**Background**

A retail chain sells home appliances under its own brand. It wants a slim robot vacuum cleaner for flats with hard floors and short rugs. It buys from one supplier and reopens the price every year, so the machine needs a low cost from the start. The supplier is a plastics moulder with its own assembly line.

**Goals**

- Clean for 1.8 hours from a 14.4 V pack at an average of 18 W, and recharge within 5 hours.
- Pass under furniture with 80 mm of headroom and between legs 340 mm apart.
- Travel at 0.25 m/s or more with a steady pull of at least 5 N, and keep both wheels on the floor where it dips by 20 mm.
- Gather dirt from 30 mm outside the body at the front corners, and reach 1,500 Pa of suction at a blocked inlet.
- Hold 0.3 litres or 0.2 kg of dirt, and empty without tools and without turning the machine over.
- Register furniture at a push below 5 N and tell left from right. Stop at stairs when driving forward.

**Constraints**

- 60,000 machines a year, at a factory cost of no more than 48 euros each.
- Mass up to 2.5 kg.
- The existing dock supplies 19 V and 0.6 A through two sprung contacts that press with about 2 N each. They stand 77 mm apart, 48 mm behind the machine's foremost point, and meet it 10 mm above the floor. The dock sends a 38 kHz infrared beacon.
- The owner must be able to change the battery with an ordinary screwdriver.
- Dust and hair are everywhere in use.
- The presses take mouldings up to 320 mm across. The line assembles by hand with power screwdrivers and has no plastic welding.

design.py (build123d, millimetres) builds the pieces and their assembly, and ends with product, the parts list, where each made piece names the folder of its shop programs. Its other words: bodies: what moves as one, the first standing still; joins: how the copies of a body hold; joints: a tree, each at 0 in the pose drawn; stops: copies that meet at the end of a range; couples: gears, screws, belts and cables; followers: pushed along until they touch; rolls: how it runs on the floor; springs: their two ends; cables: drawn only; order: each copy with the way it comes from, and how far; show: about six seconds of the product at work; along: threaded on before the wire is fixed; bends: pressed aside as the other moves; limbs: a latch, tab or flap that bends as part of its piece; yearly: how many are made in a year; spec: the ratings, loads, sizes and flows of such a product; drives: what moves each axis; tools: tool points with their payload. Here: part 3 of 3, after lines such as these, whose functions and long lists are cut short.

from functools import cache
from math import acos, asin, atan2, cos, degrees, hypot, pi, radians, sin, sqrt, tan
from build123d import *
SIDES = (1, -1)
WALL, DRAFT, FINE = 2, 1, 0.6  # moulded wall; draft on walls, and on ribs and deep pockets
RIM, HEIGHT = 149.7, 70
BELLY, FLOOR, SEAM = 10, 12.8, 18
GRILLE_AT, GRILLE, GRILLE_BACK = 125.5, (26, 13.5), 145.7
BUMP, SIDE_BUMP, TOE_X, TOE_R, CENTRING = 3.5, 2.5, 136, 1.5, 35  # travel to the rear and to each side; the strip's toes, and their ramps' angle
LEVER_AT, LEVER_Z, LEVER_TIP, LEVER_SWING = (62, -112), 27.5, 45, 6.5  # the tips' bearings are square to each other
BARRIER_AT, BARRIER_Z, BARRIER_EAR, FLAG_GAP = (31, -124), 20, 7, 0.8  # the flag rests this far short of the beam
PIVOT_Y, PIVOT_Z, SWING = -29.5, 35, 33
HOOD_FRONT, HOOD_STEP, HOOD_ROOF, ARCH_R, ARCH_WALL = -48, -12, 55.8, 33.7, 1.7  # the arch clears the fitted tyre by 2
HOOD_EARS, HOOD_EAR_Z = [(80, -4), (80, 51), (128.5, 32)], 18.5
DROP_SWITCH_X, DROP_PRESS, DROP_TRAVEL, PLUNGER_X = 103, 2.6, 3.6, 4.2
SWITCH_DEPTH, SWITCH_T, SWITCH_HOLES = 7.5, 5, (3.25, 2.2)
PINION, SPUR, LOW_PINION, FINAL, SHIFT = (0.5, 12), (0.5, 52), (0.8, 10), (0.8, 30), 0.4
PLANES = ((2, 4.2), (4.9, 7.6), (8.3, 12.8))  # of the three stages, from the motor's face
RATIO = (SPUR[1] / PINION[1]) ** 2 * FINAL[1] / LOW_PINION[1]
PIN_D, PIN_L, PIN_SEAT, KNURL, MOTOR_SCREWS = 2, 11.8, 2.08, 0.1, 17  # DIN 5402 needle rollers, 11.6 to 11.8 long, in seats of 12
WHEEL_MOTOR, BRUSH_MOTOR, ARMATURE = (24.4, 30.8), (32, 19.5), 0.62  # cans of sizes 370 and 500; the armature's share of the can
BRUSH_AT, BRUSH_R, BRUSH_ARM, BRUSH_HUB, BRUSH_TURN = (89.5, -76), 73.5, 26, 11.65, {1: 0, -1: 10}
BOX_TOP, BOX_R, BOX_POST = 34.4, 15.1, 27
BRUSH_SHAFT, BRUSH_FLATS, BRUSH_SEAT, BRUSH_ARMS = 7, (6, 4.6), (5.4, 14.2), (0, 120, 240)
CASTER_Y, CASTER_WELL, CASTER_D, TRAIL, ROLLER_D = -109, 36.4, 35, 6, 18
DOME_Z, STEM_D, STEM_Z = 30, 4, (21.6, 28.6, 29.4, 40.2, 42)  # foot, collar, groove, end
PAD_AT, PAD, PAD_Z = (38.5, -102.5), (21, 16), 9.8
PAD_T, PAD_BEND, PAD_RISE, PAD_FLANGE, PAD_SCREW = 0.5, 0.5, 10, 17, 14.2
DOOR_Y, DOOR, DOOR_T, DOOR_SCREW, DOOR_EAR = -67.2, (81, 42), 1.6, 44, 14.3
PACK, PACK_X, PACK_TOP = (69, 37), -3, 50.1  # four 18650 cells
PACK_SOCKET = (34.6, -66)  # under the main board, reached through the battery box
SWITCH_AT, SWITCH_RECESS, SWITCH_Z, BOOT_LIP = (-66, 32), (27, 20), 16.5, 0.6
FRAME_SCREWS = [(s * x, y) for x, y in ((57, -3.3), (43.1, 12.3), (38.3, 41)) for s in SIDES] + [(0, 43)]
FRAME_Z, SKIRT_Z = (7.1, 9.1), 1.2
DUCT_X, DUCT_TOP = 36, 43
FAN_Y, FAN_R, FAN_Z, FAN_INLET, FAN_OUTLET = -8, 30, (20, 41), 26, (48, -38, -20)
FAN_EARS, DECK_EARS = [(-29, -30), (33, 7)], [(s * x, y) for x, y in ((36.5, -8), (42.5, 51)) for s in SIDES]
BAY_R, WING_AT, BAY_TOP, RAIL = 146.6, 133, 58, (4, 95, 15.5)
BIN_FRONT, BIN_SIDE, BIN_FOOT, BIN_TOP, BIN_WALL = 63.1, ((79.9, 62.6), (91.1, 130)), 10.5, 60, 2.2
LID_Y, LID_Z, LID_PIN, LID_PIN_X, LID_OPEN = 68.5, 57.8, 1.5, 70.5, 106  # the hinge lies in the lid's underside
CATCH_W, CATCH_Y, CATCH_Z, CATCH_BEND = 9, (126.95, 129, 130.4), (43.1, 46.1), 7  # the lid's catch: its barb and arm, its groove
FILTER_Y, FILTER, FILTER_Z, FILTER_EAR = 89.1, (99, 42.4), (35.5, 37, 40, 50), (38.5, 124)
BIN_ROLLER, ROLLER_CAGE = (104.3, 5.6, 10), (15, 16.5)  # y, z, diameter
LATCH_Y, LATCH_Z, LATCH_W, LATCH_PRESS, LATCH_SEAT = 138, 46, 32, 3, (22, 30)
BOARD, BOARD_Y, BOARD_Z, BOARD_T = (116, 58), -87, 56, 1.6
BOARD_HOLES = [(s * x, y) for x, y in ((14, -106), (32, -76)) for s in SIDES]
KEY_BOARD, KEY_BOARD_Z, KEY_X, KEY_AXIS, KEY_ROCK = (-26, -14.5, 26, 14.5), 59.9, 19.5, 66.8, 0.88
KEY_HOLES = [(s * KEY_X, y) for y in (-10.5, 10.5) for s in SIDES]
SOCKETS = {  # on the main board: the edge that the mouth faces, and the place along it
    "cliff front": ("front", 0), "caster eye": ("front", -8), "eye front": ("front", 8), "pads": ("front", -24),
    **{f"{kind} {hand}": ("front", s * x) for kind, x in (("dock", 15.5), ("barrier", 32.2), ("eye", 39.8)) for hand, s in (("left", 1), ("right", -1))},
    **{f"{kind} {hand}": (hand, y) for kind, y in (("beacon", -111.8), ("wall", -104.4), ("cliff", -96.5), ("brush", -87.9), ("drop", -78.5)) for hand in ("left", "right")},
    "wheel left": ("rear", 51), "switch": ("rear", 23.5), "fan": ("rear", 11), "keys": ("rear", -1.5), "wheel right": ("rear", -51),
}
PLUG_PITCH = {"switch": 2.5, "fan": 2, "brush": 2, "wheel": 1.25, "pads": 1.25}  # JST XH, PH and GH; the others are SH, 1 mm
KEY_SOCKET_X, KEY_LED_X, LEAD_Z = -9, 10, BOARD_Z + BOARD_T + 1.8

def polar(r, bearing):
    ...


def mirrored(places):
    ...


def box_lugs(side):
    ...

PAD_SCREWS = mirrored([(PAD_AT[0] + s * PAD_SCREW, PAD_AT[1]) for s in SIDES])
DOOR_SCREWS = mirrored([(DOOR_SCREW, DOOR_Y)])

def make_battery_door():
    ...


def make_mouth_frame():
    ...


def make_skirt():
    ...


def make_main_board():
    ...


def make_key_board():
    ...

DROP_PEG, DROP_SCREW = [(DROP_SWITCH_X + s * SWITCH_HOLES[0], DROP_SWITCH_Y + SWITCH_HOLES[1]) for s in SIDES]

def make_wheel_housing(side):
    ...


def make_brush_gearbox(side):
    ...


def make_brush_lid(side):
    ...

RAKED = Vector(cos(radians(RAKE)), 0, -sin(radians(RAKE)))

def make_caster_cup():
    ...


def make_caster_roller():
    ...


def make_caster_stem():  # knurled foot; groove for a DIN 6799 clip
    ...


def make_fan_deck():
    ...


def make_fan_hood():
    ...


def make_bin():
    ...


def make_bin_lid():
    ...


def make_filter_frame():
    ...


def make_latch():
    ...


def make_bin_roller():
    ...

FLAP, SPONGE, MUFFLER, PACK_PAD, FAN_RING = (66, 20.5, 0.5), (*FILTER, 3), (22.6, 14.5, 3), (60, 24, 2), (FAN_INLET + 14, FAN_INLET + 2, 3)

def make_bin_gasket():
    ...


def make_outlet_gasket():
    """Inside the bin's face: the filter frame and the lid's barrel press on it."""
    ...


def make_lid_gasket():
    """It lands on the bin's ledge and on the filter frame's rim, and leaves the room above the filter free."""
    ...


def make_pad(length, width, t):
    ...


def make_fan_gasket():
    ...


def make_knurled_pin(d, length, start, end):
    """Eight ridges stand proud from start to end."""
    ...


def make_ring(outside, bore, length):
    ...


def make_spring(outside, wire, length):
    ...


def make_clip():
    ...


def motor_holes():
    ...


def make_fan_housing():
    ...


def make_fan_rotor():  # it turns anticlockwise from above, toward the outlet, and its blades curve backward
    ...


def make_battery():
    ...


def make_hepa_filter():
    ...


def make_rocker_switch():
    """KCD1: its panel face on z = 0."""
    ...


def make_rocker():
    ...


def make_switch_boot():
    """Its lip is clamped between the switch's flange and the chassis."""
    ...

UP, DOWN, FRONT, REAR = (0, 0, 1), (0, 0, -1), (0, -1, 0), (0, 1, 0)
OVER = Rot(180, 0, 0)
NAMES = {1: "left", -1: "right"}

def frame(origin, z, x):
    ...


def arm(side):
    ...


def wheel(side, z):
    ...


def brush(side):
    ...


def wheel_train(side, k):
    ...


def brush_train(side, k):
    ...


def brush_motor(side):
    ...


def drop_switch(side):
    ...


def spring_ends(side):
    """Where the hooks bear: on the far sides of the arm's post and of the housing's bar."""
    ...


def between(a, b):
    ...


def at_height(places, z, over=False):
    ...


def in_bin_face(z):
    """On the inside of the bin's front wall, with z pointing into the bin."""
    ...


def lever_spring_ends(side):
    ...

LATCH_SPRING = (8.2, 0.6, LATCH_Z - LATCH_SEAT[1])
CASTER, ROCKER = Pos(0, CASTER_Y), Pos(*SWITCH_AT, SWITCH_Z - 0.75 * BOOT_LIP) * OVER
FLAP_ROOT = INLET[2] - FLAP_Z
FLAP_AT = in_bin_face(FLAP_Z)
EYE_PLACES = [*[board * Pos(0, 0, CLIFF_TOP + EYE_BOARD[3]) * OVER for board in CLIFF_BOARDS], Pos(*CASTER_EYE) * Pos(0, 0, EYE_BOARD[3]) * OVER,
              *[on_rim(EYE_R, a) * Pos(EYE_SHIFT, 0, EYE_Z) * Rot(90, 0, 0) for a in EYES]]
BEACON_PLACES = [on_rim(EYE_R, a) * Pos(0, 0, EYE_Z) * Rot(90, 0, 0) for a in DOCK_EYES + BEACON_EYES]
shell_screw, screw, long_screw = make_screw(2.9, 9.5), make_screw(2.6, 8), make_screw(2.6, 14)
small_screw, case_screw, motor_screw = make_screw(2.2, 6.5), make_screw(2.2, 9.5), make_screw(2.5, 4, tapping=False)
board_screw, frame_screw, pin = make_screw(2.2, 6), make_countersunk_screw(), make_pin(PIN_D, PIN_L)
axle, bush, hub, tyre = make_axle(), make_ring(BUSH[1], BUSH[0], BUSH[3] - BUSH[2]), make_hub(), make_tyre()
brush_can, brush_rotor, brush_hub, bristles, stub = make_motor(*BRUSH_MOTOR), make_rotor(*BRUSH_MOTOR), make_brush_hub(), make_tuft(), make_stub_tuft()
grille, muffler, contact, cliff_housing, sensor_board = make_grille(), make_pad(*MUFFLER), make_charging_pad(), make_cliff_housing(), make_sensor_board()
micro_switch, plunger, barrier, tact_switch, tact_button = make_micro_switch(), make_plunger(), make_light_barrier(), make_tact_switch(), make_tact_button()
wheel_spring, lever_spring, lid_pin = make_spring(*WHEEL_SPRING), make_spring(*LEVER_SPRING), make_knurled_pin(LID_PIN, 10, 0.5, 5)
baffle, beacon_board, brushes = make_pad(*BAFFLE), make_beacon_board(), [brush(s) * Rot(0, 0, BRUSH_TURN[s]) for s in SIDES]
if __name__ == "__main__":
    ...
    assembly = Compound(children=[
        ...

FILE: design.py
        *[wheel(s, -1) * tyre for s in SIDES],  # Tyre
        Location() * make_wheel_housing(1),  # Left wheel housing-1
        Location() * make_wheel_housing(-1),  # Right wheel housing-1
        *[p * screw for p in at_height(mirrored(HOOD_EARS), HOOD_EAR_Z + 1.8)],  # Housing screw
        *[between(*spring_ends(s)) * wheel_spring for s in SIDES],  # Suspension spring
        *[drop_switch(s) * micro_switch for s in SIDES],  # Drop switch
        *[drop_switch(s) * Pos(PLUNGER_X, 0, SWITCH_T / 2 - 1.5) * plunger for s in SIDES],  # Drop switch plunger
        *[p * case_screw for p in at_height(mirrored([DROP_SCREW]), HOOD_ROOF + SWITCH_T)],  # Switch screw
        brush(1) * make_brush_gearbox(1),  # Left brush gearbox-1
        brush(-1) * make_brush_gearbox(-1),  # Right brush gearbox-1
        brush(1) * make_brush_lid(1),  # Left gearbox lid-1
        brush(-1) * make_brush_lid(-1),  # Right gearbox lid-1
        *[p * long_screw for p in at_height(box_lugs(1) + box_lugs(-1), BOX_TOP)],  # Gearbox screw
        *[p * brush_hub for p in brushes],  # Side brush hub
        *[p * Rot(0, 0, a) * bristles for p in brushes for a in BRUSH_ARMS],  # Bristle tuft
        *[p * Rot(0, 0, 180) * stub for p in brushes],  # Stub tuft
        CASTER * make_caster_cup(),  # Caster cup-1
        CASTER * make_caster_stem(),  # Caster stem-1
        CASTER * Pos(0, 0, STEM_Z[3] + 0.02) * make_clip(),  # Caster clip-1
        CASTER * Pos(0, TRAIL, ROLLER_D / 2) * Rot(0, 90, 0) * make_caster_roller(),  # Caster roller-1
        CASTER * Pos(-14, TRAIL, ROLLER_D / 2) * Rot(0, 90, 0) * make_knurled_pin(PIN_D, 28, 24.7, 27.6),  # Caster pin-1
        *[p * contact for p in at_height(mirrored([PAD_AT]), PAD_Z)],  # Charging pad
        *[p * small_screw for p in at_height(PAD_SCREWS, PAD_Z + PAD_RISE)],  # Pad screw
        Pos(PACK_X, DOOR_Y, PACK_TOP) * make_battery(),  # Battery-1
        Pos(0, DOOR_Y, BELLY + DOOR_T) * make_pad(*PACK_PAD),  # Battery pad-1
        Location() * make_battery_door(),  # Battery door-1
        *[p * shell_screw for p in at_height(DOOR_SCREWS, DOOR_EAR - 1.6, True)],  # Door screw
        ROCKER * make_rocker_switch(),  # Power switch-1
        ROCKER * make_rocker(),  # Power switch rocker-1
        ROCKER * make_switch_boot(),  # Switch boot-1
        Location() * make_skirt(),  # Mouth skirt-1
        Location() * make_mouth_frame(),  # Mouth frame-1
        *[p * frame_screw for p in at_height(FRAME_SCREWS, FRAME_Z[0], True)],  # Frame screw
        Location() * make_fan_housing(),  # Fan-1
        Pos(0, FAN_Y) * make_fan_rotor(),  # Fan impeller-1
        *[p * screw for p in at_height(FAN_EARS, FAN_Z[0] + 1.8)],  # Fan screw
        Pos(0, FAN_Y, FAN_Z[1]) * make_fan_gasket(),  # Fan gasket-1
        Location() * make_fan_deck(),  # Fan deck-1
        Location() * make_fan_hood(),  # Fan hood-1
        *[p * shell_screw for p in at_height(DECK_EARS, DUCT_TOP + WALL + 1.6)],  # Hood screw
        Pos(0, 0, BOARD_Z) * make_main_board(),  # Main board-1
        *[p * board_screw for p in at_height(BOARD_HOLES, BOARD_Z + BOARD_T)],  # Board screw
        Pos(0, 0, KEY_BOARD_Z) * make_key_board(),  # Key board-1
        *[p * small_screw for p in at_height(KEY_HOLES, KEY_BOARD_Z, True)],  # Key board screw
        *[p * tact_switch for p in at_height(mirrored([(KEY_X, 0)]), KEY_BOARD_Z + BOARD_T)],  # Key switch
        *[p * tact_button for p in at_height(mirrored([(KEY_X, 0)]), KEY_BOARD_Z + BOARD_T + 1.2)],  # Key switch button
        Location() * make_bin(),  # Dust bin-1
        Location() * make_bin_lid(),  # Bin lid-1
        *[frame((s * LID_PIN_X, LID_Y, LID_Z), (s, 0, 0), REAR) * lid_pin for s in SIDES],  # Lid pin
        Location() * make_filter_frame(),  # Filter frame-1
        Pos(0, FILTER_Y, FILTER_Z[1]) * make_pad(*SPONGE),  # Sponge filter-1
        Location() * make_hepa_filter(),  # HEPA filter-1
        FLAP_AT * make_pad(*FLAP),  # Inlet flap-1
        Pos(0, BIN_FRONT) * Rot(90, 0, 0) * make_bin_gasket(),  # Bin gasket-1
        in_bin_face(0) * make_outlet_gasket(),  # Outlet gasket-1
        Pos(0, 0, LID_Z - 2) * make_lid_gasket(),  # Lid gasket-1
        Location() * make_latch(),  # Bin latch-1
        Pos(0, LATCH_Y, LATCH_SEAT[1]) * make_spring(*LATCH_SPRING),  # Latch spring-1
        Pos(0, LATCH_Y, LATCH_SEAT[0] - 0.5) * make_ring(7, 3.2, 0.5),  # Latch washer-1
        Pos(0, LATCH_Y, LATCH_SEAT[0] - 0.5) * OVER * screw,  # Latch screw-1
        Pos(0, *BIN_ROLLER[:2]) * Rot(0, 90, 0) * make_bin_roller(),  # Bin roller-1
        Pos(-ROLLER_CAGE[0] / 2, *BIN_ROLLER[:2]) * Rot(0, 90, 0) * make_knurled_pin(PIN_D, ROLLER_CAGE[0], 13.2, 14.7),  # Roller pin-1
    ])


# The product

def made(name, material, finish, **more):
    return {name: {"folder": name.lower().replace(" ", "_"), "material": material, "finish": finish, **more}}


def bought(what, finish, grams, material="steel", **more):
    return {"bought": what, "finish": finish, "material": material, "grams": grams, **more}


def copies(name, *numbers):
    return [f"{name}-{n}" for n in (numbers if len(numbers) > 1 else range(1, numbers[0] + 1))]


def spot(place, *offset):
    return list((place * Pos(*offset)).position) if offset else list(place.position)


def hinge(name, on, at, axis, **more):
    return {"name": name, "type": "hinge", "on": on, "moves": name, "at": list(at), "axis": list(axis), **more}


def slide(name, on, at, axis, travel, **more):
    return {**hinge(name, on, at, axis, range=[0, travel], **more), "type": "slide"}


def put(what, way=UP, travel=40, **more):
    return {"put": what if isinstance(what, list) else [what], "from": list(way), "travel": travel, **more}


def lead(d, colour, *corners, on="frame"):
    """A lead that runs straight from corner to corner and bends at four diameters; it starts on the body named."""
    points = [Vector(c) for c in corners]
    ways = [(b - a).normalized() for a, b in zip(points, points[1:])]
    through = [(points[0], ways[0])]
    for corner, before, after in zip(points[1:], ways, ways[1:]):
        setback = 4 * d * tan(radians(before.get_angle(after)) / 2)
        through += [(corner - before * setback, before), (corner + after * setback, after)]
    through.append((points[-1], ways[-1]))
    return {"d": d, "finish": f"{colour} plastic", "through": [[on if k == 0 else "frame", list(p), list(w)] for k, (p, w) in enumerate(through)]}


def loom(name, colours, d, lead_in, step, *corners, on="frame"):
    """Cores in the order of their pins, a step apart where they start, that run by the corners into the main board's socket of that name.
    Where the pins count the other way there, the loom makes a half turn on its longest run."""
    edge, place = SOCKETS[name]
    x, y, out = {"front": (place, BOARD_Y - BOARD[1] / 2, FRONT), "rear": (place, BOARD_Y + BOARD[1] / 2, REAR),
                 "left": (BOARD[0] / 2, place, (1, 0, 0)), "right": (-BOARD[0] / 2, place, (-1, 0, 0))}[edge]
    mouth, out, step = Vector(x, y, LEAD_Z), Vector(out), Vector(step)
    row = Vector(UP).cross(out)  # from the socket's pin 1 to its last
    way = [*map(Vector, corners), mouth + out * lead_in, mouth - out]
    spread = [step] * 2 + [row * (d + 0.1)] * (len(corners) - 2) + [row * PLUG_PITCH.get(name.split()[0], 1)] * 2
    if row.dot(step) < 0:
        n = max(range(2, len(way) - 1), key=lambda n: (way[n] - way[n - 1]).length)
        spread[2:n] = [*[-s for s in spread[2:n]], (way[n] - way[n - 1]).cross(row).normalized() * (d + 0.1)]
        way.insert(n, (way[n - 1] + way[n]) / 2)
    middle = (len(colours) - 1) / 2
    return [lead(d, colour, *[p + s * (k - middle) for p, s in zip(way, spread)], on=on) for k, colour in enumerate(colours) if colour]


def eye_loom(name, board, cores, rise, lead_in, *corners):
    """From the socket on the back of a sensor or receiver board, whose pin 1 lies toward +x."""
    return loom(name, cores, 0.7, lead_in, -board.x_axis.direction, spot(board, 0, 0, -2.5), spot(board, 0, 0, -rise), *corners)


WHITE, BLACK, PALE, NATURAL = "#f1f0f4 plastic", "#161616 plastic", "#d6d6d3 plastic", "#ece9dd plastic"
POM = "acetal (POM)"
MOTOR_THREADS = [{"male": False, "d": 2.5, "pitch": 0.45, "from": [*hole, 0], "to": [*hole, -3.5]} for hole in motor_holes()]
WHEEL_MOTOR_NAME = "brushed DC motor 370, 12 V 3 W, 5200 rpm, 12 mN m at stall, with knurled shaft, Hall encoder and suppression capacitors"
BRUSH_MOTOR_NAME = "brushed DC motor 500, 12 V 1.5 W, 7300 rpm, 6 mN m at stall, with knurled shaft and suppression capacitors"
FAN_NAME = "brushless blower motor with fan, 14.4 V 15 W, 18000 rpm, 2000 Pa, with driver and speed encoder output"
SWITCH_NAME, MICRO_NAME, TACT_NAME = "rocker switch KCD1, 6 A", "long-stroke micro switch, 0.75 N, trips after 0.8 of its 3.6 mm", "tactile switch EVQQ2, 6.5 x 6 x 3.1, 3.5 N"

pieces = {
    **made("Chassis", "ABS", WHITE), **made("Top shell", "ABS", WHITE), **made("Top panel", "ABS", "#a6a6a8 paint"),
    **made("Key strip", "PC", "#9aa1ab plastic"), **made("Exhaust grille", "ABS", BLACK),
    **made("Bumper", "ABS", WHITE), **made("Bumper window", "acrylic", "#0a0708 plastic"), **made("Rub strip", "rubber EPDM", "#c4c4bc rubber"),
    **made("Bumper strip", "ABS", WHITE), **made("Bumper spring", "stainless steel 304", "stainless steel"),
    **made("Sensor carrier", "ABS", BLACK), **made("Cliff sensor window", "PC", BLACK), **made("Infrared sensor board", "FR4", "green"), **made("Beacon receiver board", "FR4", "green"),
    **{name: piece for hand in ("Left", "Right") for kind, material, finish in (
        ("bumper lever", POM, NATURAL), ("gear case", "ABS", PALE), ("gear cover", POM, PALE), ("wheel housing", "ABS", BLACK),
        ("brush gearbox", POM, PALE), ("gearbox lid", "ABS", PALE)) for name, piece in made(f"{hand} {kind}", material, finish).items()},
    **made("Motor pinion", POM, NATURAL), **made("First gear", "PA6", NATURAL), **made("Second gear", POM, NATURAL),
    **made("Wheel gear", "PA6", NATURAL), **made("Brush gear", "PA6", NATURAL), **made("Axle", "stainless steel 304", "stainless steel"),
    **made("Wheel hub", "ABS", PALE), **made("Tyre", "rubber NR", "#1d1d1f rubber"), **made("Suspension spring", "stainless steel 304", "stainless steel"),
    **made("Side brush hub", "PP", "#eeeeec plastic"), **made("Caster cup", "ABS", BLACK), **made("Caster stem", "stainless steel 304", "stainless steel"),
    **made("Caster roller", POM, BLACK), **made("Charging pad", "brass C260", "nickel"), **made("Battery pad", "foam", "black foam"),
    **made("Battery door", "ABS", WHITE), **made("Mouth skirt", "TPE", "#38383a rubber"), **made("Mouth frame", "ABS", WHITE),
    **made("Fan gasket", "foam", "black foam"), **made("Exhaust filter foam", "foam", "dark grey foam"), **made("Fan deck", "ABS", WHITE), **made("Fan hood", "ABS", WHITE),
    **made("Main board", "FR4", "green"), **made("Key board", "FR4", "green"),
    **made("Dust bin", "PC", "clear"), **made("Bin lid", "ABS", "#deddd8 plastic"), **made("Filter frame", "PP", "#e2e0e2 plastic"),
    **made("Sponge filter", "foam", "#7683a3 foam"), **made("Inlet flap", "rubber NR", "#d8d8d8 rubber", flexible=True), **made("Bin gasket", "foam", "grey foam"),
    **made("Outlet gasket", "foam", "grey foam"), **made("Lid gasket", "foam", "#e4e4e0 foam"), **made("Cliff sensor baffle", "foam", "black foam"),
    **made("Bin latch", POM, NATURAL), **made("Latch spring", "stainless steel 304", "stainless steel"), **made("Bin roller", POM, BLACK),
    **{f"{use} screw": {"bought": f"TAPPING {size}", "finish": "zinc steel"} for size, uses in {
        "2.9x9.5": ("Shell", "Door", "Hood"), "2.6x8": ("Carrier", "Housing", "Fan", "Latch"), "2.6x14": ("Gearbox",), "2.2x6": ("Board",),
        "2.2x6.5": ("Strip", "Barrier", "Sensor", "Pad", "Key board"), "2.2x9.5": ("Case", "Switch")}.items() for use in uses},
    "Frame screw": bought("countersunk thread-forming screw 2.6 x 9", "zinc steel", 0.3, threads=[{"male": True, "d": 2.6, "pitch": -1.1, "from": [0, 0, -1.25], "to": [0, 0, -9]}]),
    "Motor screw": {"bought": "ISO7045 M2.5x4"},  # with a nylon locking patch
    "Latch washer": {"bought": "ISO7089 M3", "finish": "blackened steel"}, "Caster clip": {"bought": "DIN6799 3.2"},
    "Gear pin": bought(f"needle roller DIN 5402 {PIN_D} x {PIN_L}, hardened and ground", "steel", 0.29), "Roller pin": bought("knurled pin 2 x 15, knurl at one end", "steel", 0.37),
    "Caster pin": bought("knurled pin 2 x 28, knurl at one end", "steel", 0.7), "Lid pin": bought("knurled pin 1.5 x 10, knurl at one end", "steel", 0.14),
    "Axle bush": bought("sintered bronze bush 4 x 7 x 8, oiled", "bronze", 1.4, "sintered bronze"),
    "Wheel motor": bought(WHEEL_MOTOR_NAME, "zinc steel", 40, threads=MOTOR_THREADS), "Wheel motor rotor": bought(WHEEL_MOTOR_NAME, "blackened steel", 17),
    "Wheel encoder": bought(WHEEL_MOTOR_NAME, "green plastic", 2, "FR4"),
    "Brush motor": bought(BRUSH_MOTOR_NAME, "zinc steel", 32, threads=MOTOR_THREADS), "Brush motor rotor": bought(BRUSH_MOTOR_NAME, "steel", 13),
    "Fan": bought(FAN_NAME, BLACK, 72, "PBT-GF30"), "Fan impeller": bought(FAN_NAME, "dark grey plastic", 28, "PBT-GF30"),
    "Battery": bought("lithium-ion battery pack 4S1P 18650, 14.4 V 2.6 Ah, with protection board and thermistor", "#2b5cc4 plastic", 200, "PVC"),
    "Power switch": bought(SWITCH_NAME, BLACK, 3, "PA6"), "Power switch rocker": bought(SWITCH_NAME, BLACK, 1, "PA6"),
    "Switch boot": bought("dust boot for a KCD1 rocker", "#66799a rubber", 0.6, "silicone"),
    "Drop switch": bought(MICRO_NAME, BLACK, 0.5, "PBT-GF30"), "Drop switch plunger": bought(MICRO_NAME, "red plastic", 0.05, POM),
    "Key switch": bought(TACT_NAME, "steel", 0.2), "Key switch button": bought(TACT_NAME, BLACK, 0.03, "PA6"),
    "Light barrier": bought("slotted optical sensor 3.3 V with lead", BLACK, 1, "PC"),
    "Bristle tuft": bought("nylon bristle tuft, 55 long", "#8f8d89 plastic", 0.5, "PA6", flexible=True),
    "Stub tuft": bought("nylon bristle tuft, 8 long", "#8f8d89 plastic", 0.1, "PA6", flexible=True),
    "HEPA filter": bought("pleated HEPA filter H13, 99 x 42 x 10", "white paper", 8, "paper"),
}

bodies = {"frame": ["Chassis-1"], "bumper": ["Bumper-1", "Bumper window-1", "Rub strip-1", "Bumper strip-1", *copies("Strip screw", 6)],
          "caster swivel": ["Caster cup-1", "Caster stem-1", "Caster clip-1", "Caster pin-1"], "caster roller": ["Caster roller-1"],
          "fan": ["Fan impeller-1"], "keys": ["Key strip-1"], "power switch": ["Power switch rocker-1"],
          "bin": ["Dust bin-1", "Filter frame-1", "Sponge filter-1", "HEPA filter-1", "Inlet flap-1", "Bin gasket-1", "Outlet gasket-1", "Latch spring-1", "Roller pin-1"],
          "bin lid": ["Bin lid-1", "Lid gasket-1", *copies("Lid pin", 2)], "bin latch": ["Bin latch-1", "Latch washer-1", "Latch screw-1"], "bin roller": ["Bin roller-1"]}
joints = [
    slide("bumper", "frame", (0, -RIM, SEAM), REAR, BUMP),  # it also floats to each side, so that a hit off centre trips only that side's lever
    hinge("caster swivel", "frame", (0, CASTER_Y, STEM_Z[2]), UP), hinge("caster roller", "caster swivel", (0, CASTER_Y + TRAIL, ROLLER_D / 2), (1, 0, 0)),
    hinge("fan", "frame", (0, FAN_Y, FAN_Z[0] + 5), UP),
    hinge("keys", "frame", (0, 0, KEY_AXIS), REAR, range=[-KEY_ROCK, KEY_ROCK], holds_by="hand"),  # the two switches' domes bring it back
    hinge("power switch", "frame", spot(ROCKER, 0, 0, 0.8), REAR, range=[0, 15], holds_by=["Power switch-1", "Power switch rocker-1"]),
    slide("bin", "frame", (0, BIN_FRONT, RAIL[2]), REAR, 100, comes_out=True, after={"bin latch": LATCH_PRESS}),
    slide("bin latch", "bin", (0, LATCH_Y, LATCH_SEAT[1]), DOWN, LATCH_PRESS),
    hinge("bin lid", "bin", (0, LID_Y, LID_Z), (1, 0, 0), range=[0, LID_OPEN], holds_by=["Bin lid-1", "Dust bin-1"], after={"bin latch": LATCH_PRESS, "bin": 100, "lid catch": CATCH_BEND}),
    hinge("bin roller", "bin", (0, *BIN_ROLLER[:2]), (1, 0, 0)),
]
carried_boards = copies("Infrared sensor board", 9)[4:] + copies("Beacon receiver board", 4)
# The caster's stem and collar, and the gears and their pins, go in with a silicone grease with PTFE that is safe on ABS
# Panel, strips, gaskets and flap are stuck on with adhesive tape, and the boards in the carrier with hot melt
joins = [["Top panel-1", "Top shell-1", "glue"], ["Bumper window-1", "Bumper-1", "glue"], ["Rub strip-1", "Bumper-1", "glue"],
         ["Caster stem-1", "Caster cup-1", "press"], ["Caster pin-1", "Caster cup-1", "press"], ["Roller pin-1", "Dust bin-1", "press"],
         ["Power switch-1", "Chassis-1", "snap"], ["Battery pad-1", "Battery door-1", "glue"],
         ["Fan gasket-1", "Fan-1", "glue"], ["Bin gasket-1", "Dust bin-1", "glue"], ["Inlet flap-1", "Dust bin-1", "glue"],
         ["Outlet gasket-1", "Dust bin-1", "glue"], ["Lid gasket-1", "Bin lid-1", "glue"],
         ["Filter frame-1", "Dust bin-1", "rests"], ["HEPA filter-1", "Filter frame-1", "press"],
         *[[board, "Sensor carrier-1", "glue"] for board in carried_boards]]
couples, drives, springs, followers, stops, modules = [], [], [], [], [], []

for n, (side, name) in enumerate(NAMES.items(), 1):
    hand, outward, inward = name.capitalize(), (side, 0, 0), (-side, 0, 0)
    case, cover, housing, gearbox, lid, lever = [f"{hand} {kind}-1" for kind in ("gear case", "gear cover", "wheel housing", "brush gearbox", "gearbox lid", "bumper lever")]
    arm_pins, box_pins = copies("Gear pin", 2 * n - 1, 2 * n), copies("Gear pin", *range(3 * n + 2, 3 * n + 5))
    case_screws, tufts = copies("Case screw", *range(4 * n - 3, 4 * n + 1)), [*copies("Bristle tuft", *range(3 * n - 2, 3 * n + 1)), f"Stub tuft-{n}"]
    bodies |= {
        f"{name} suspension": [case, cover, *case_screws, *arm_pins, f"Wheel motor-{n}", f"Wheel encoder-{n}", f"Axle bush-{n}", *copies("Motor screw", 2 * n - 1, 2 * n)],
        f"{name} wheel": [f"Tyre-{n}", f"Wheel hub-{n}", f"Axle-{n}", f"Wheel gear-{n}"], f"{name} brush": [f"Side brush hub-{n}", f"Brush gear-{n}", *tufts],
        f"{name} lever": [lever], f"{name} drop switch": [f"Drop switch plunger-{n}"], f"{name} key switch": [f"Key switch button-{n}"]}
    joints += [hinge(f"{name} suspension", "frame", spot(arm(side)), (-1, 0, 0), range=[0, SWING], lifted=True),
               hinge(f"{name} lever", "frame", (side * LEVER_AT[0], LEVER_AT[1], LEVER_Z), (0, 0, side), range=[0, LEVER_SWING]),
               slide(f"{name} drop switch", "frame", spot(drop_switch(side), PLUNGER_X, -3, SWITCH_T / 2), REAR, DROP_TRAVEL),
               slide(f"{name} key switch", "frame", (side * KEY_X, 0, KEY_BOARD_Z + BOARD_T + 2), DOWN, 0.3)]
    for kind, k, on, train, axis, torque, rpm in (("wheel", n, f"{name} suspension", wheel_train, (1, 0, 0), (0.09, 0.3), 5200), ("brush", n + 2, "frame", brush_train, (0, 0, -side), (0.04, 0.15), 7300)):
        shafts = [f"{name} {kind}{part}" for part in (" rotor", " first gear", " second gear", "")]
        gears = [f"Motor pinion-{k}", f"First gear-{k}", f"Second gear-{k}", f"{kind.capitalize()} gear-{n}"]
        motor = [f"{kind.capitalize()} motor{part}-{n}" for part in ("", " rotor")]
        bodies |= {shafts[0]: [motor[1], gears[0]], shafts[1]: [gears[1]], shafts[2]: [gears[2]]}
        joints += [hinge(shaft, on, spot(train(side, i), 0, 0, PLANES[min(i, 2)][0]), axis) for i, shaft in enumerate(shafts)]
        couples += [{"follows": shafts[i], "drive": shafts[i + 1], "ratio": -large[1] / small[1], "between": gears[i:i + 2]}
                    for i, small, large in ((2, LOW_PINION, FINAL), (1, PINION, SPUR), (0, PINION, SPUR))]
        drives.append({"joint": shafts[3], "by": motor, "rated": torque[0], "peak": torque[1], "speed": round(6 * rpm / RATIO)})
        joins.append([gears[0], motor[1], "press"])
    # The tyre is stretched over its rim
    joins += [[f"Tyre-{n}", f"Wheel hub-{n}", "press"], [f"Wheel hub-{n}", f"Axle-{n}", "press"], [f"Wheel gear-{n}", f"Axle-{n}", "press"], [f"Axle bush-{n}", case, "press"],
              [f"Side brush hub-{n}", f"Brush gear-{n}", "snap"], *[[t, f"Side brush hub-{n}", "overmould"] for t in tufts],
              [f"Lid pin-{n}", "Bin lid-1", "press"], [f"Key switch-{n}", "Key board-1", "solder"], [f"Exhaust filter foam-{n}", f"Exhaust grille-{n}", "glue"]]
    springs += [{"copy": f"Suspension spring-{n}", "from": [f"{name} suspension", list(spring_ends(side)[0])], "to": ["frame", list(spring_ends(side)[1])]},
                {"copy": f"Bumper spring-{n}", "from": [f"{name} lever", lever_spring_ends(side)[0]], "to": ["frame", lever_spring_ends(side)[1]]}]
    followers += [{"joint": f"{name} lever", "between": [lever, "Bumper-1"], "toward": -1},
                  {"joint": f"{name} drop switch", "between": [f"Drop switch plunger-{n}", case], "toward": -1},
                  {"joint": f"{name} key switch", "between": [f"Key switch button-{n}", "Key strip-1"], "toward": -1}]
    stops += [{"joint": f"{name} suspension", "at": 0, "between": [cover, housing]}, {"joint": f"{name} suspension", "at": SWING, "between": [case, "Chassis-1"]}]
    modules += [
        {"group": f"{name} wheel", "steps": [{"put": [f"Wheel hub-{n}"]}, put(f"Tyre-{n}", outward, 20)]},
        {"group": f"{name} arm", "steps": [
            {"put": [case]}, put([f"Axle bush-{n}", *arm_pins], outward, 25), put([f"Wheel motor-{n}", f"Wheel motor rotor-{n}", f"Wheel encoder-{n}"], inward),
            put(copies("Motor screw", 2 * n - 1, 2 * n), outward, 20), *[put(f"{piece}-{n}", outward, 35) for piece in ("Motor pinion", "First gear", "Second gear", "Axle", "Wheel gear")],
            put(cover, outward, 20), put(case_screws, outward, 20), put(f"@{name} wheel", inward, 25)]},
        put(f"@{name} arm", UP, 70), put(housing, UP, 60), put(copies("Housing screw", n, n + 2, n + 4)), put(f"Suspension spring-{n}", UP, 15),
        put([f"Drop switch-{n}", f"Drop switch plunger-{n}"], UP, 15), put(f"Switch screw-{n}", UP, 20),
        {"group": f"{name} brush motor", "steps": [
            {"put": [lid]}, put([f"Brush motor-{n}", f"Brush motor rotor-{n}"], UP, 15), put(copies("Motor screw", 2 * n + 3, 2 * n + 4), DOWN, 20),
            put(f"Motor pinion-{n + 2}", DOWN, 15)]},
        put(gearbox), put(box_pins[:2]), put(f"Brush gear-{n}"), put(box_pins[2]), put(f"Second gear-{n + 2}"), put(f"First gear-{n + 2}"), put(f"@{name} brush motor", UP, 50),
        put(copies("Gearbox screw", *range(3 * n - 2, 3 * n + 1))), put(f"Light barrier-{n}"), put(f"Barrier screw-{n}"), put(lever), put(f"Bumper spring-{n}"),
        {"group": f"{name} grille", "steps": [{"put": [f"Exhaust filter foam-{n}"]}, put(f"Exhaust grille-{n}", (*polar(1, side * GRILLE_AT), 0), 10)]}, put(f"@{name} grille"),
        # The tufts lie in the mould before the hub is shot round them
        {"group": f"{name} brush", "steps": [{"put": [f"Side brush hub-{n}"]},
                                             *[put(t, RAKED.rotate(Axis.Z, a + BRUSH_TURN[side]), 10) for t, a in zip(tufts, (*BRUSH_ARMS, 180))]]}]
springs.append({"copy": "Latch spring-1", "from": ["bin", [0, LATCH_Y, LATCH_SEAT[1]]], "to": ["bin latch", [0, LATCH_Y, LATCH_Z]]})
stops += [{"joint": "bumper", "at": at, "between": ["Bumper strip-1", "Chassis-1"]} for at in (0, BUMP)]

# Rails
#   pack 14.4 V, 2.6 A at most: battery lead, 3 A fuse, switch leads, power switch (it cuts every drive), motor rail
#   3.3 V, 0.6 A: step-down converter AP63203 on the motor rail; a MOSFET pulses the infrared emitters' share, and all receivers stay powered
#   dock 19 V, 0.6 A: leads soldered to the pads, blocking diode, charger CN3704 (16.8 V, reads the pack's thermistor), fuse, pack;
#     it runs from the dock alone, so it wakes a flat pack, and charges with the switch off
# Loads and inputs, each on the main board's socket of its name; leads between boards join pin 1 to pin 1
#   wheel motors: a DRV8870 bridge each, which chops at 0.36 A, the peak torque; their Hall encoders: timer inputs; one six-core lead a wheel
#   brush motors, 0.5 A stalled: a low-side MOSFET with shunt each; two leads a motor; red goes to the left motor's plus tag
#     and to the right motor's minus tag, so that both brushes sweep inward
#   fan, 1.1 A: motor rail, PWM output and speed input; four-core lead
#   cliff, caster, front and wall sensors: analogue inputs, read with the emitter on and off; four-core leads
#   38 kHz receivers for the dock's beacon and the remote, and light barriers: logic inputs; three-core leads
#   drop switches: logic inputs, two leads each; keys and their LEDs: six-core flat cable
KEY_LEAD_Z, KEY_LOOP_X, PAD_TOP, SIDEWAYS = KEY_BOARD_Z + BOARD_T + 1.5, -17, PAD_Z + PAD_RISE, Vector(1, 0, 0)
TWO, THREE, FOUR, SIX = ["red", "black"], ["yellow", "red", "black"], ["yellow", "red", "white", "black"], ["red", "black", "green", "blue", "yellow", "white"]
cables = [
    # The pack's lead hangs in a loop beside it, long enough to lift the pack out and pull the plug
    *[lead(1.3, colour, (PACK_X + PACK[0] / 2 + 0.5, -51.2 + 1.4 * k, 38), (PACK_SOCKET[0], -51.2 + 1.4 * k, 16.5 - 1.4 * k),
           (PACK_SOCKET[0], PACK_SOCKET[1] - 2.5 * k, 16.5 - 1.4 * k), (PACK_SOCKET[0], PACK_SOCKET[1] - 2.5 * k, BOARD_Z - 6)) for k, colour in zip((-1, 0, 1), ("black", "white", "red"))],
    *loom("switch", ["red", "red"], 1.4, 14, SIDEWAYS * -7, spot(ROCKER, 0, 0, -16.8), (*SWITCH_AT, LEAD_Z), (-51, 20, LEAD_Z), (-32, -28, LEAD_Z)),
    *loom("fan", ["red", "black", "blue", "yellow"], 1.2, 16, SIDEWAYS * -1.3, (11, FAN_OUTLET[1], 26), (11, -42, 36)),
    # The key cable's loop lets the top shell be lifted and unplugged
    *loom("keys", ["white"] * 6, 0.8, 10, SIDEWAYS, (KEY_SOCKET_X, KEY_BOARD[1] + 1, KEY_LEAD_Z), (KEY_SOCKET_X, -38.2, KEY_LEAD_Z), (KEY_LOOP_X, -38.2, 24),
          (KEY_LOOP_X, -45, 24), (SOCKETS["keys"][1], -45, 52)),
    *loom("pads", [None, "red"], 1, 10, Vector(), (26, -108.5, PAD_TOP), (26, -108.5, 46), (-21, -126, 46)),
    *loom("pads", ["black", None], 1, 8, Vector(), (-26, -108.5, PAD_TOP), (-26, -108.5, 38), (-27, -123, 48)),
    *eye_loom("cliff front", EYE_PLACES[0], FOUR, 7.5, 8, (2, -124, 36)), *eye_loom("caster eye", EYE_PLACES[3], FOUR, 10.5, 8, (-8, -124, 49)),
    *eye_loom("eye front", EYE_PLACES[4], FOUR, 10, 8),
]
for side, name in NAMES.items():
    k, at, motor = (1 - side) // 2, lambda x, y, z: (side * x, y, z), brush_motor(side)
    tags, pins = spot(motor, 0, 0, -BRUSH_MOTOR[1] - 1.8), spot(drop_switch(side), 2.5, SWITCH_DEPTH / 2 + 2.55, SWITCH_T / 2)
    cables += [
        *loom(f"wheel {name}", SIX, 1, 14, (0, 0, 1.2), spot(arm(side), -9, 0, -WHEEL_MOTOR[1] - 6.5), at(59, -38.5, 37), at(53, -43, 48), on=f"{name} suspension"),
        *loom(f"brush {name}", TWO, 1, 9, motor.x_axis.direction * -side * BRUSH_MOTOR[0] * 2 / 3, tags, (*tags[:2], LEAD_Z + 1)),
        *loom(f"drop {name}", TWO, 0.8, 8, SIDEWAYS * 5, pins, (pins[0], pins[1] + 3.6, LEAD_Z), at(80, pins[1] + 3.6, LEAD_Z)),
        *loom(f"barrier {name}", THREE, 0.7, 8, SIDEWAYS * 0.8, *[at(BARRIER_AT[0] + 4, BARRIER_AT[1], z) for z in (BARRIER_Z + 10, 42)]),
        *eye_loom(f"cliff {name}", EYE_PLACES[1 + k], FOUR, 10, 14, at(126.5, -33, 48), at(123, -38, LEAD_Z), at(104, -76, LEAD_Z)),
        *eye_loom(f"eye {name}", EYE_PLACES[5 + k], FOUR, 12, 9, at(40, -112, 47), at(40, -125, 48)),
        *eye_loom(f"wall {name}", EYE_PLACES[7 + k], FOUR, 10, 14, at(109, -58, 56.5), at(102, -80, 57)),
        *eye_loom(f"dock {name}", BEACON_PLACES[k], THREE, 9, 8, at(16.5, -123, 50)),
        *eye_loom(f"beacon {name}", BEACON_PLACES[2 + k], THREE, 10, 8, at(82, -98, 55)),
    ]

order = [
    {"put": ["Chassis-1"]}, put(copies("Charging pad", 2)), put(copies("Pad screw", 4)), put(copies("Cliff sensor window", 3)), put(copies("Cliff sensor baffle", 3)),
    {"group": "caster", "steps": [{"put": ["Caster cup-1"]}, put("Caster stem-1", UP, 15), put("Caster roller-1", DOWN, 25), put("Caster pin-1", (1, 0, 0))]},
    put("@caster", DOWN), put("Caster clip-1", (-1, 0, 0), 7), put(copies("Infrared sensor board", 4)), put(copies("Sensor screw", 4)),
    {"group": "switch", "steps": [{"put": ["Power switch-1", "Power switch rocker-1"]}, put("Switch boot-1", DOWN, 15)]}, put("@switch", DOWN), *modules,
    put("Sensor carrier-1"), put(copies("Carrier screw", 6)), put(carried_boards),
    put(["Fan-1", "Fan impeller-1"], UP, 50), put(copies("Fan screw", 2)), put("Fan gasket-1"), put("Fan deck-1"), put("Fan hood-1"),
    put(copies("Hood screw", 4)), put("Main board-1"), put(copies("Board screw", 4)),
    {"group": "bumper", "steps": [{"put": ["Bumper-1"]}, put("Bumper window-1", FRONT, 150), put("Rub strip-1", FRONT, 150)]},
    {"put": ["@bumper"], "path": [[0, 0, 1], [0, -160, 0]]},
    {"group": "filter", "steps": [{"put": ["Filter frame-1"]}, put("Sponge filter-1", UP, 25), put("HEPA filter-1", UP, 25)]},
    {"group": "lid", "steps": [{"put": ["Bin lid-1"]}, put("Lid gasket-1", DOWN, 20)]},
    {"group": "bin", "steps": [
        {"put": ["Dust bin-1"]}, put("Bin roller-1", DOWN, 20), put("Roller pin-1", (1, 0, 0), 20), put("Latch spring-1"), put("Bin latch-1"),
        put("Latch washer-1", DOWN, 20), put("Latch screw-1", DOWN, 25), {"put": ["Inlet flap-1"], "path": [[0, 8, 0], [0, 0, 50]]}, put("Bin gasket-1", FRONT, 10),
        {"put": ["Outlet gasket-1"], "path": [[0, 3, 0], [0, 0, 20]]}, put("@filter", UP, 30), put("@lid", UP, 20), put("Lid pin-1", (1, 0, 0), 15), put("Lid pin-2", (-1, 0, 0), 15)]},
    put("@bin", REAR, 100),
    {"group": "key board", "steps": [{"put": ["Key board-1"]}, *[put([f"Key switch-{n}", f"Key switch button-{n}"], UP, 10) for n in (1, 2)]]},
    {"group": "top", "steps": [{"put": ["Top shell-1"]}, put("@key board", DOWN, 50), put(copies("Key board screw", 4), DOWN), put("Key strip-1", UP, 15), put("Top panel-1", UP, 15)]},
    put("@top", UP, 60), put(copies("Shell screw", 10), DOWN), put("Bumper strip-1", DOWN, 20), put(copies("Strip screw", 6), DOWN),
    put("Mouth skirt-1", DOWN, 15), put("Mouth frame-1", DOWN, 15), put(copies("Frame screw", 7), DOWN),
    {"group": "door", "steps": [{"put": ["Battery door-1"]}, put("Battery pad-1", UP, 10)]},
    put("Battery-1", DOWN, 50), put("@door", DOWN, 15), put(copies("Door screw", 2), DOWN),
    put("@left brush", DOWN, 20), put("@right brush", DOWN, 20),
]

product = {
    "name": "Robot vacuum cleaner", "yearly": 60000, "pieces": pieces, "bodies": bodies, "joins": joins, "joints": joints, "stops": stops,
    "couples": couples, "followers": followers, "springs": springs, "drives": [*drives, {"joint": "fan", "by": ["Fan-1", "Fan impeller-1"], "rated": 0.006, "peak": 0.012, "speed": 108000}],
    "rolls": {"along": list(FRONT), "wheels": [["left wheel", "Tyre-1"], ["right wheel", "Tyre-2"], ["caster roller", "Caster roller-1"]]},
    "bends": [[tuft, "Mouth skirt-1"] for tuft in copies("Bristle tuft", 6)],
    "tools": [{"on": "Dust bin-1", "at": [0, 100, 25], "payload_kg": 0.2}],
    "limbs": [{"name": "inlet flap", "of": "Inlet flap-1", "box": [[-FLAP[0] / 2, -FLAP[1] / 2, 0], [FLAP[0] / 2, FLAP_ROOT, FLAP[2]]],
               "at": spot(FLAP_AT, 0, FLAP_ROOT, 0), "axis": [1, 0, 0], "range": [0, 70]},
              {"name": "lid catch", "of": "Bin lid-1", "box": [[-CATCH_W / 2, CATCH_Y[0] - 0.5, CATCH_Z[0] - 0.5], [CATCH_W / 2, CATCH_Y[2] + 0.5, LID_Z - 0.1]],
               "at": [0, sum(CATCH_Y[1:]) / 2, LID_Z], "axis": [1, 0, 0], "range": [0, CATCH_BEND]}],
    "cables": cables, "order": order,
    "show": [{"move": {"roll": 300, "left brush": 720, "right brush": 720, "fan": 3600, "inlet flap": 60}, "seconds": 2.5, "steady": True},
             {"move": {"bumper": BUMP}, "seconds": 0.3}, {"move": {"bumper": 0, "roll": 200, "caster swivel": 180, "inlet flap": 0}, "seconds": 1},
             {"move": {"left suspension": SWING, "right suspension": SWING}, "seconds": 0.6}, {"move": {"left suspension": 0, "right suspension": 0}, "seconds": 0.4},
             {"move": {"bin latch": LATCH_PRESS}, "seconds": 0.3}, {"move": {"bin": 100}, "seconds": 0.8}, {"move": {"lid catch": CATCH_BEND}, "seconds": 0.2},
             {"move": {"bin lid": 90}, "seconds": 0.8}],
    "spec": {"size": [None, None, HEIGHT], "grams": 2000, "volts": 14.4, "watts": 18, "run_hours": 1.8,
             # From the fan's outlet the air cools the boards and motors, and leaves by the grilles and the gap round the bumper
             "flows": [{"of": "air", "in": [0, 28, 13], "out": [FAN_OUTLET[0] - 3, sum(FAN_OUTLET[1:]) / 2, 30], "open": {"inlet flap": 60}, "bore": 5}]},
}
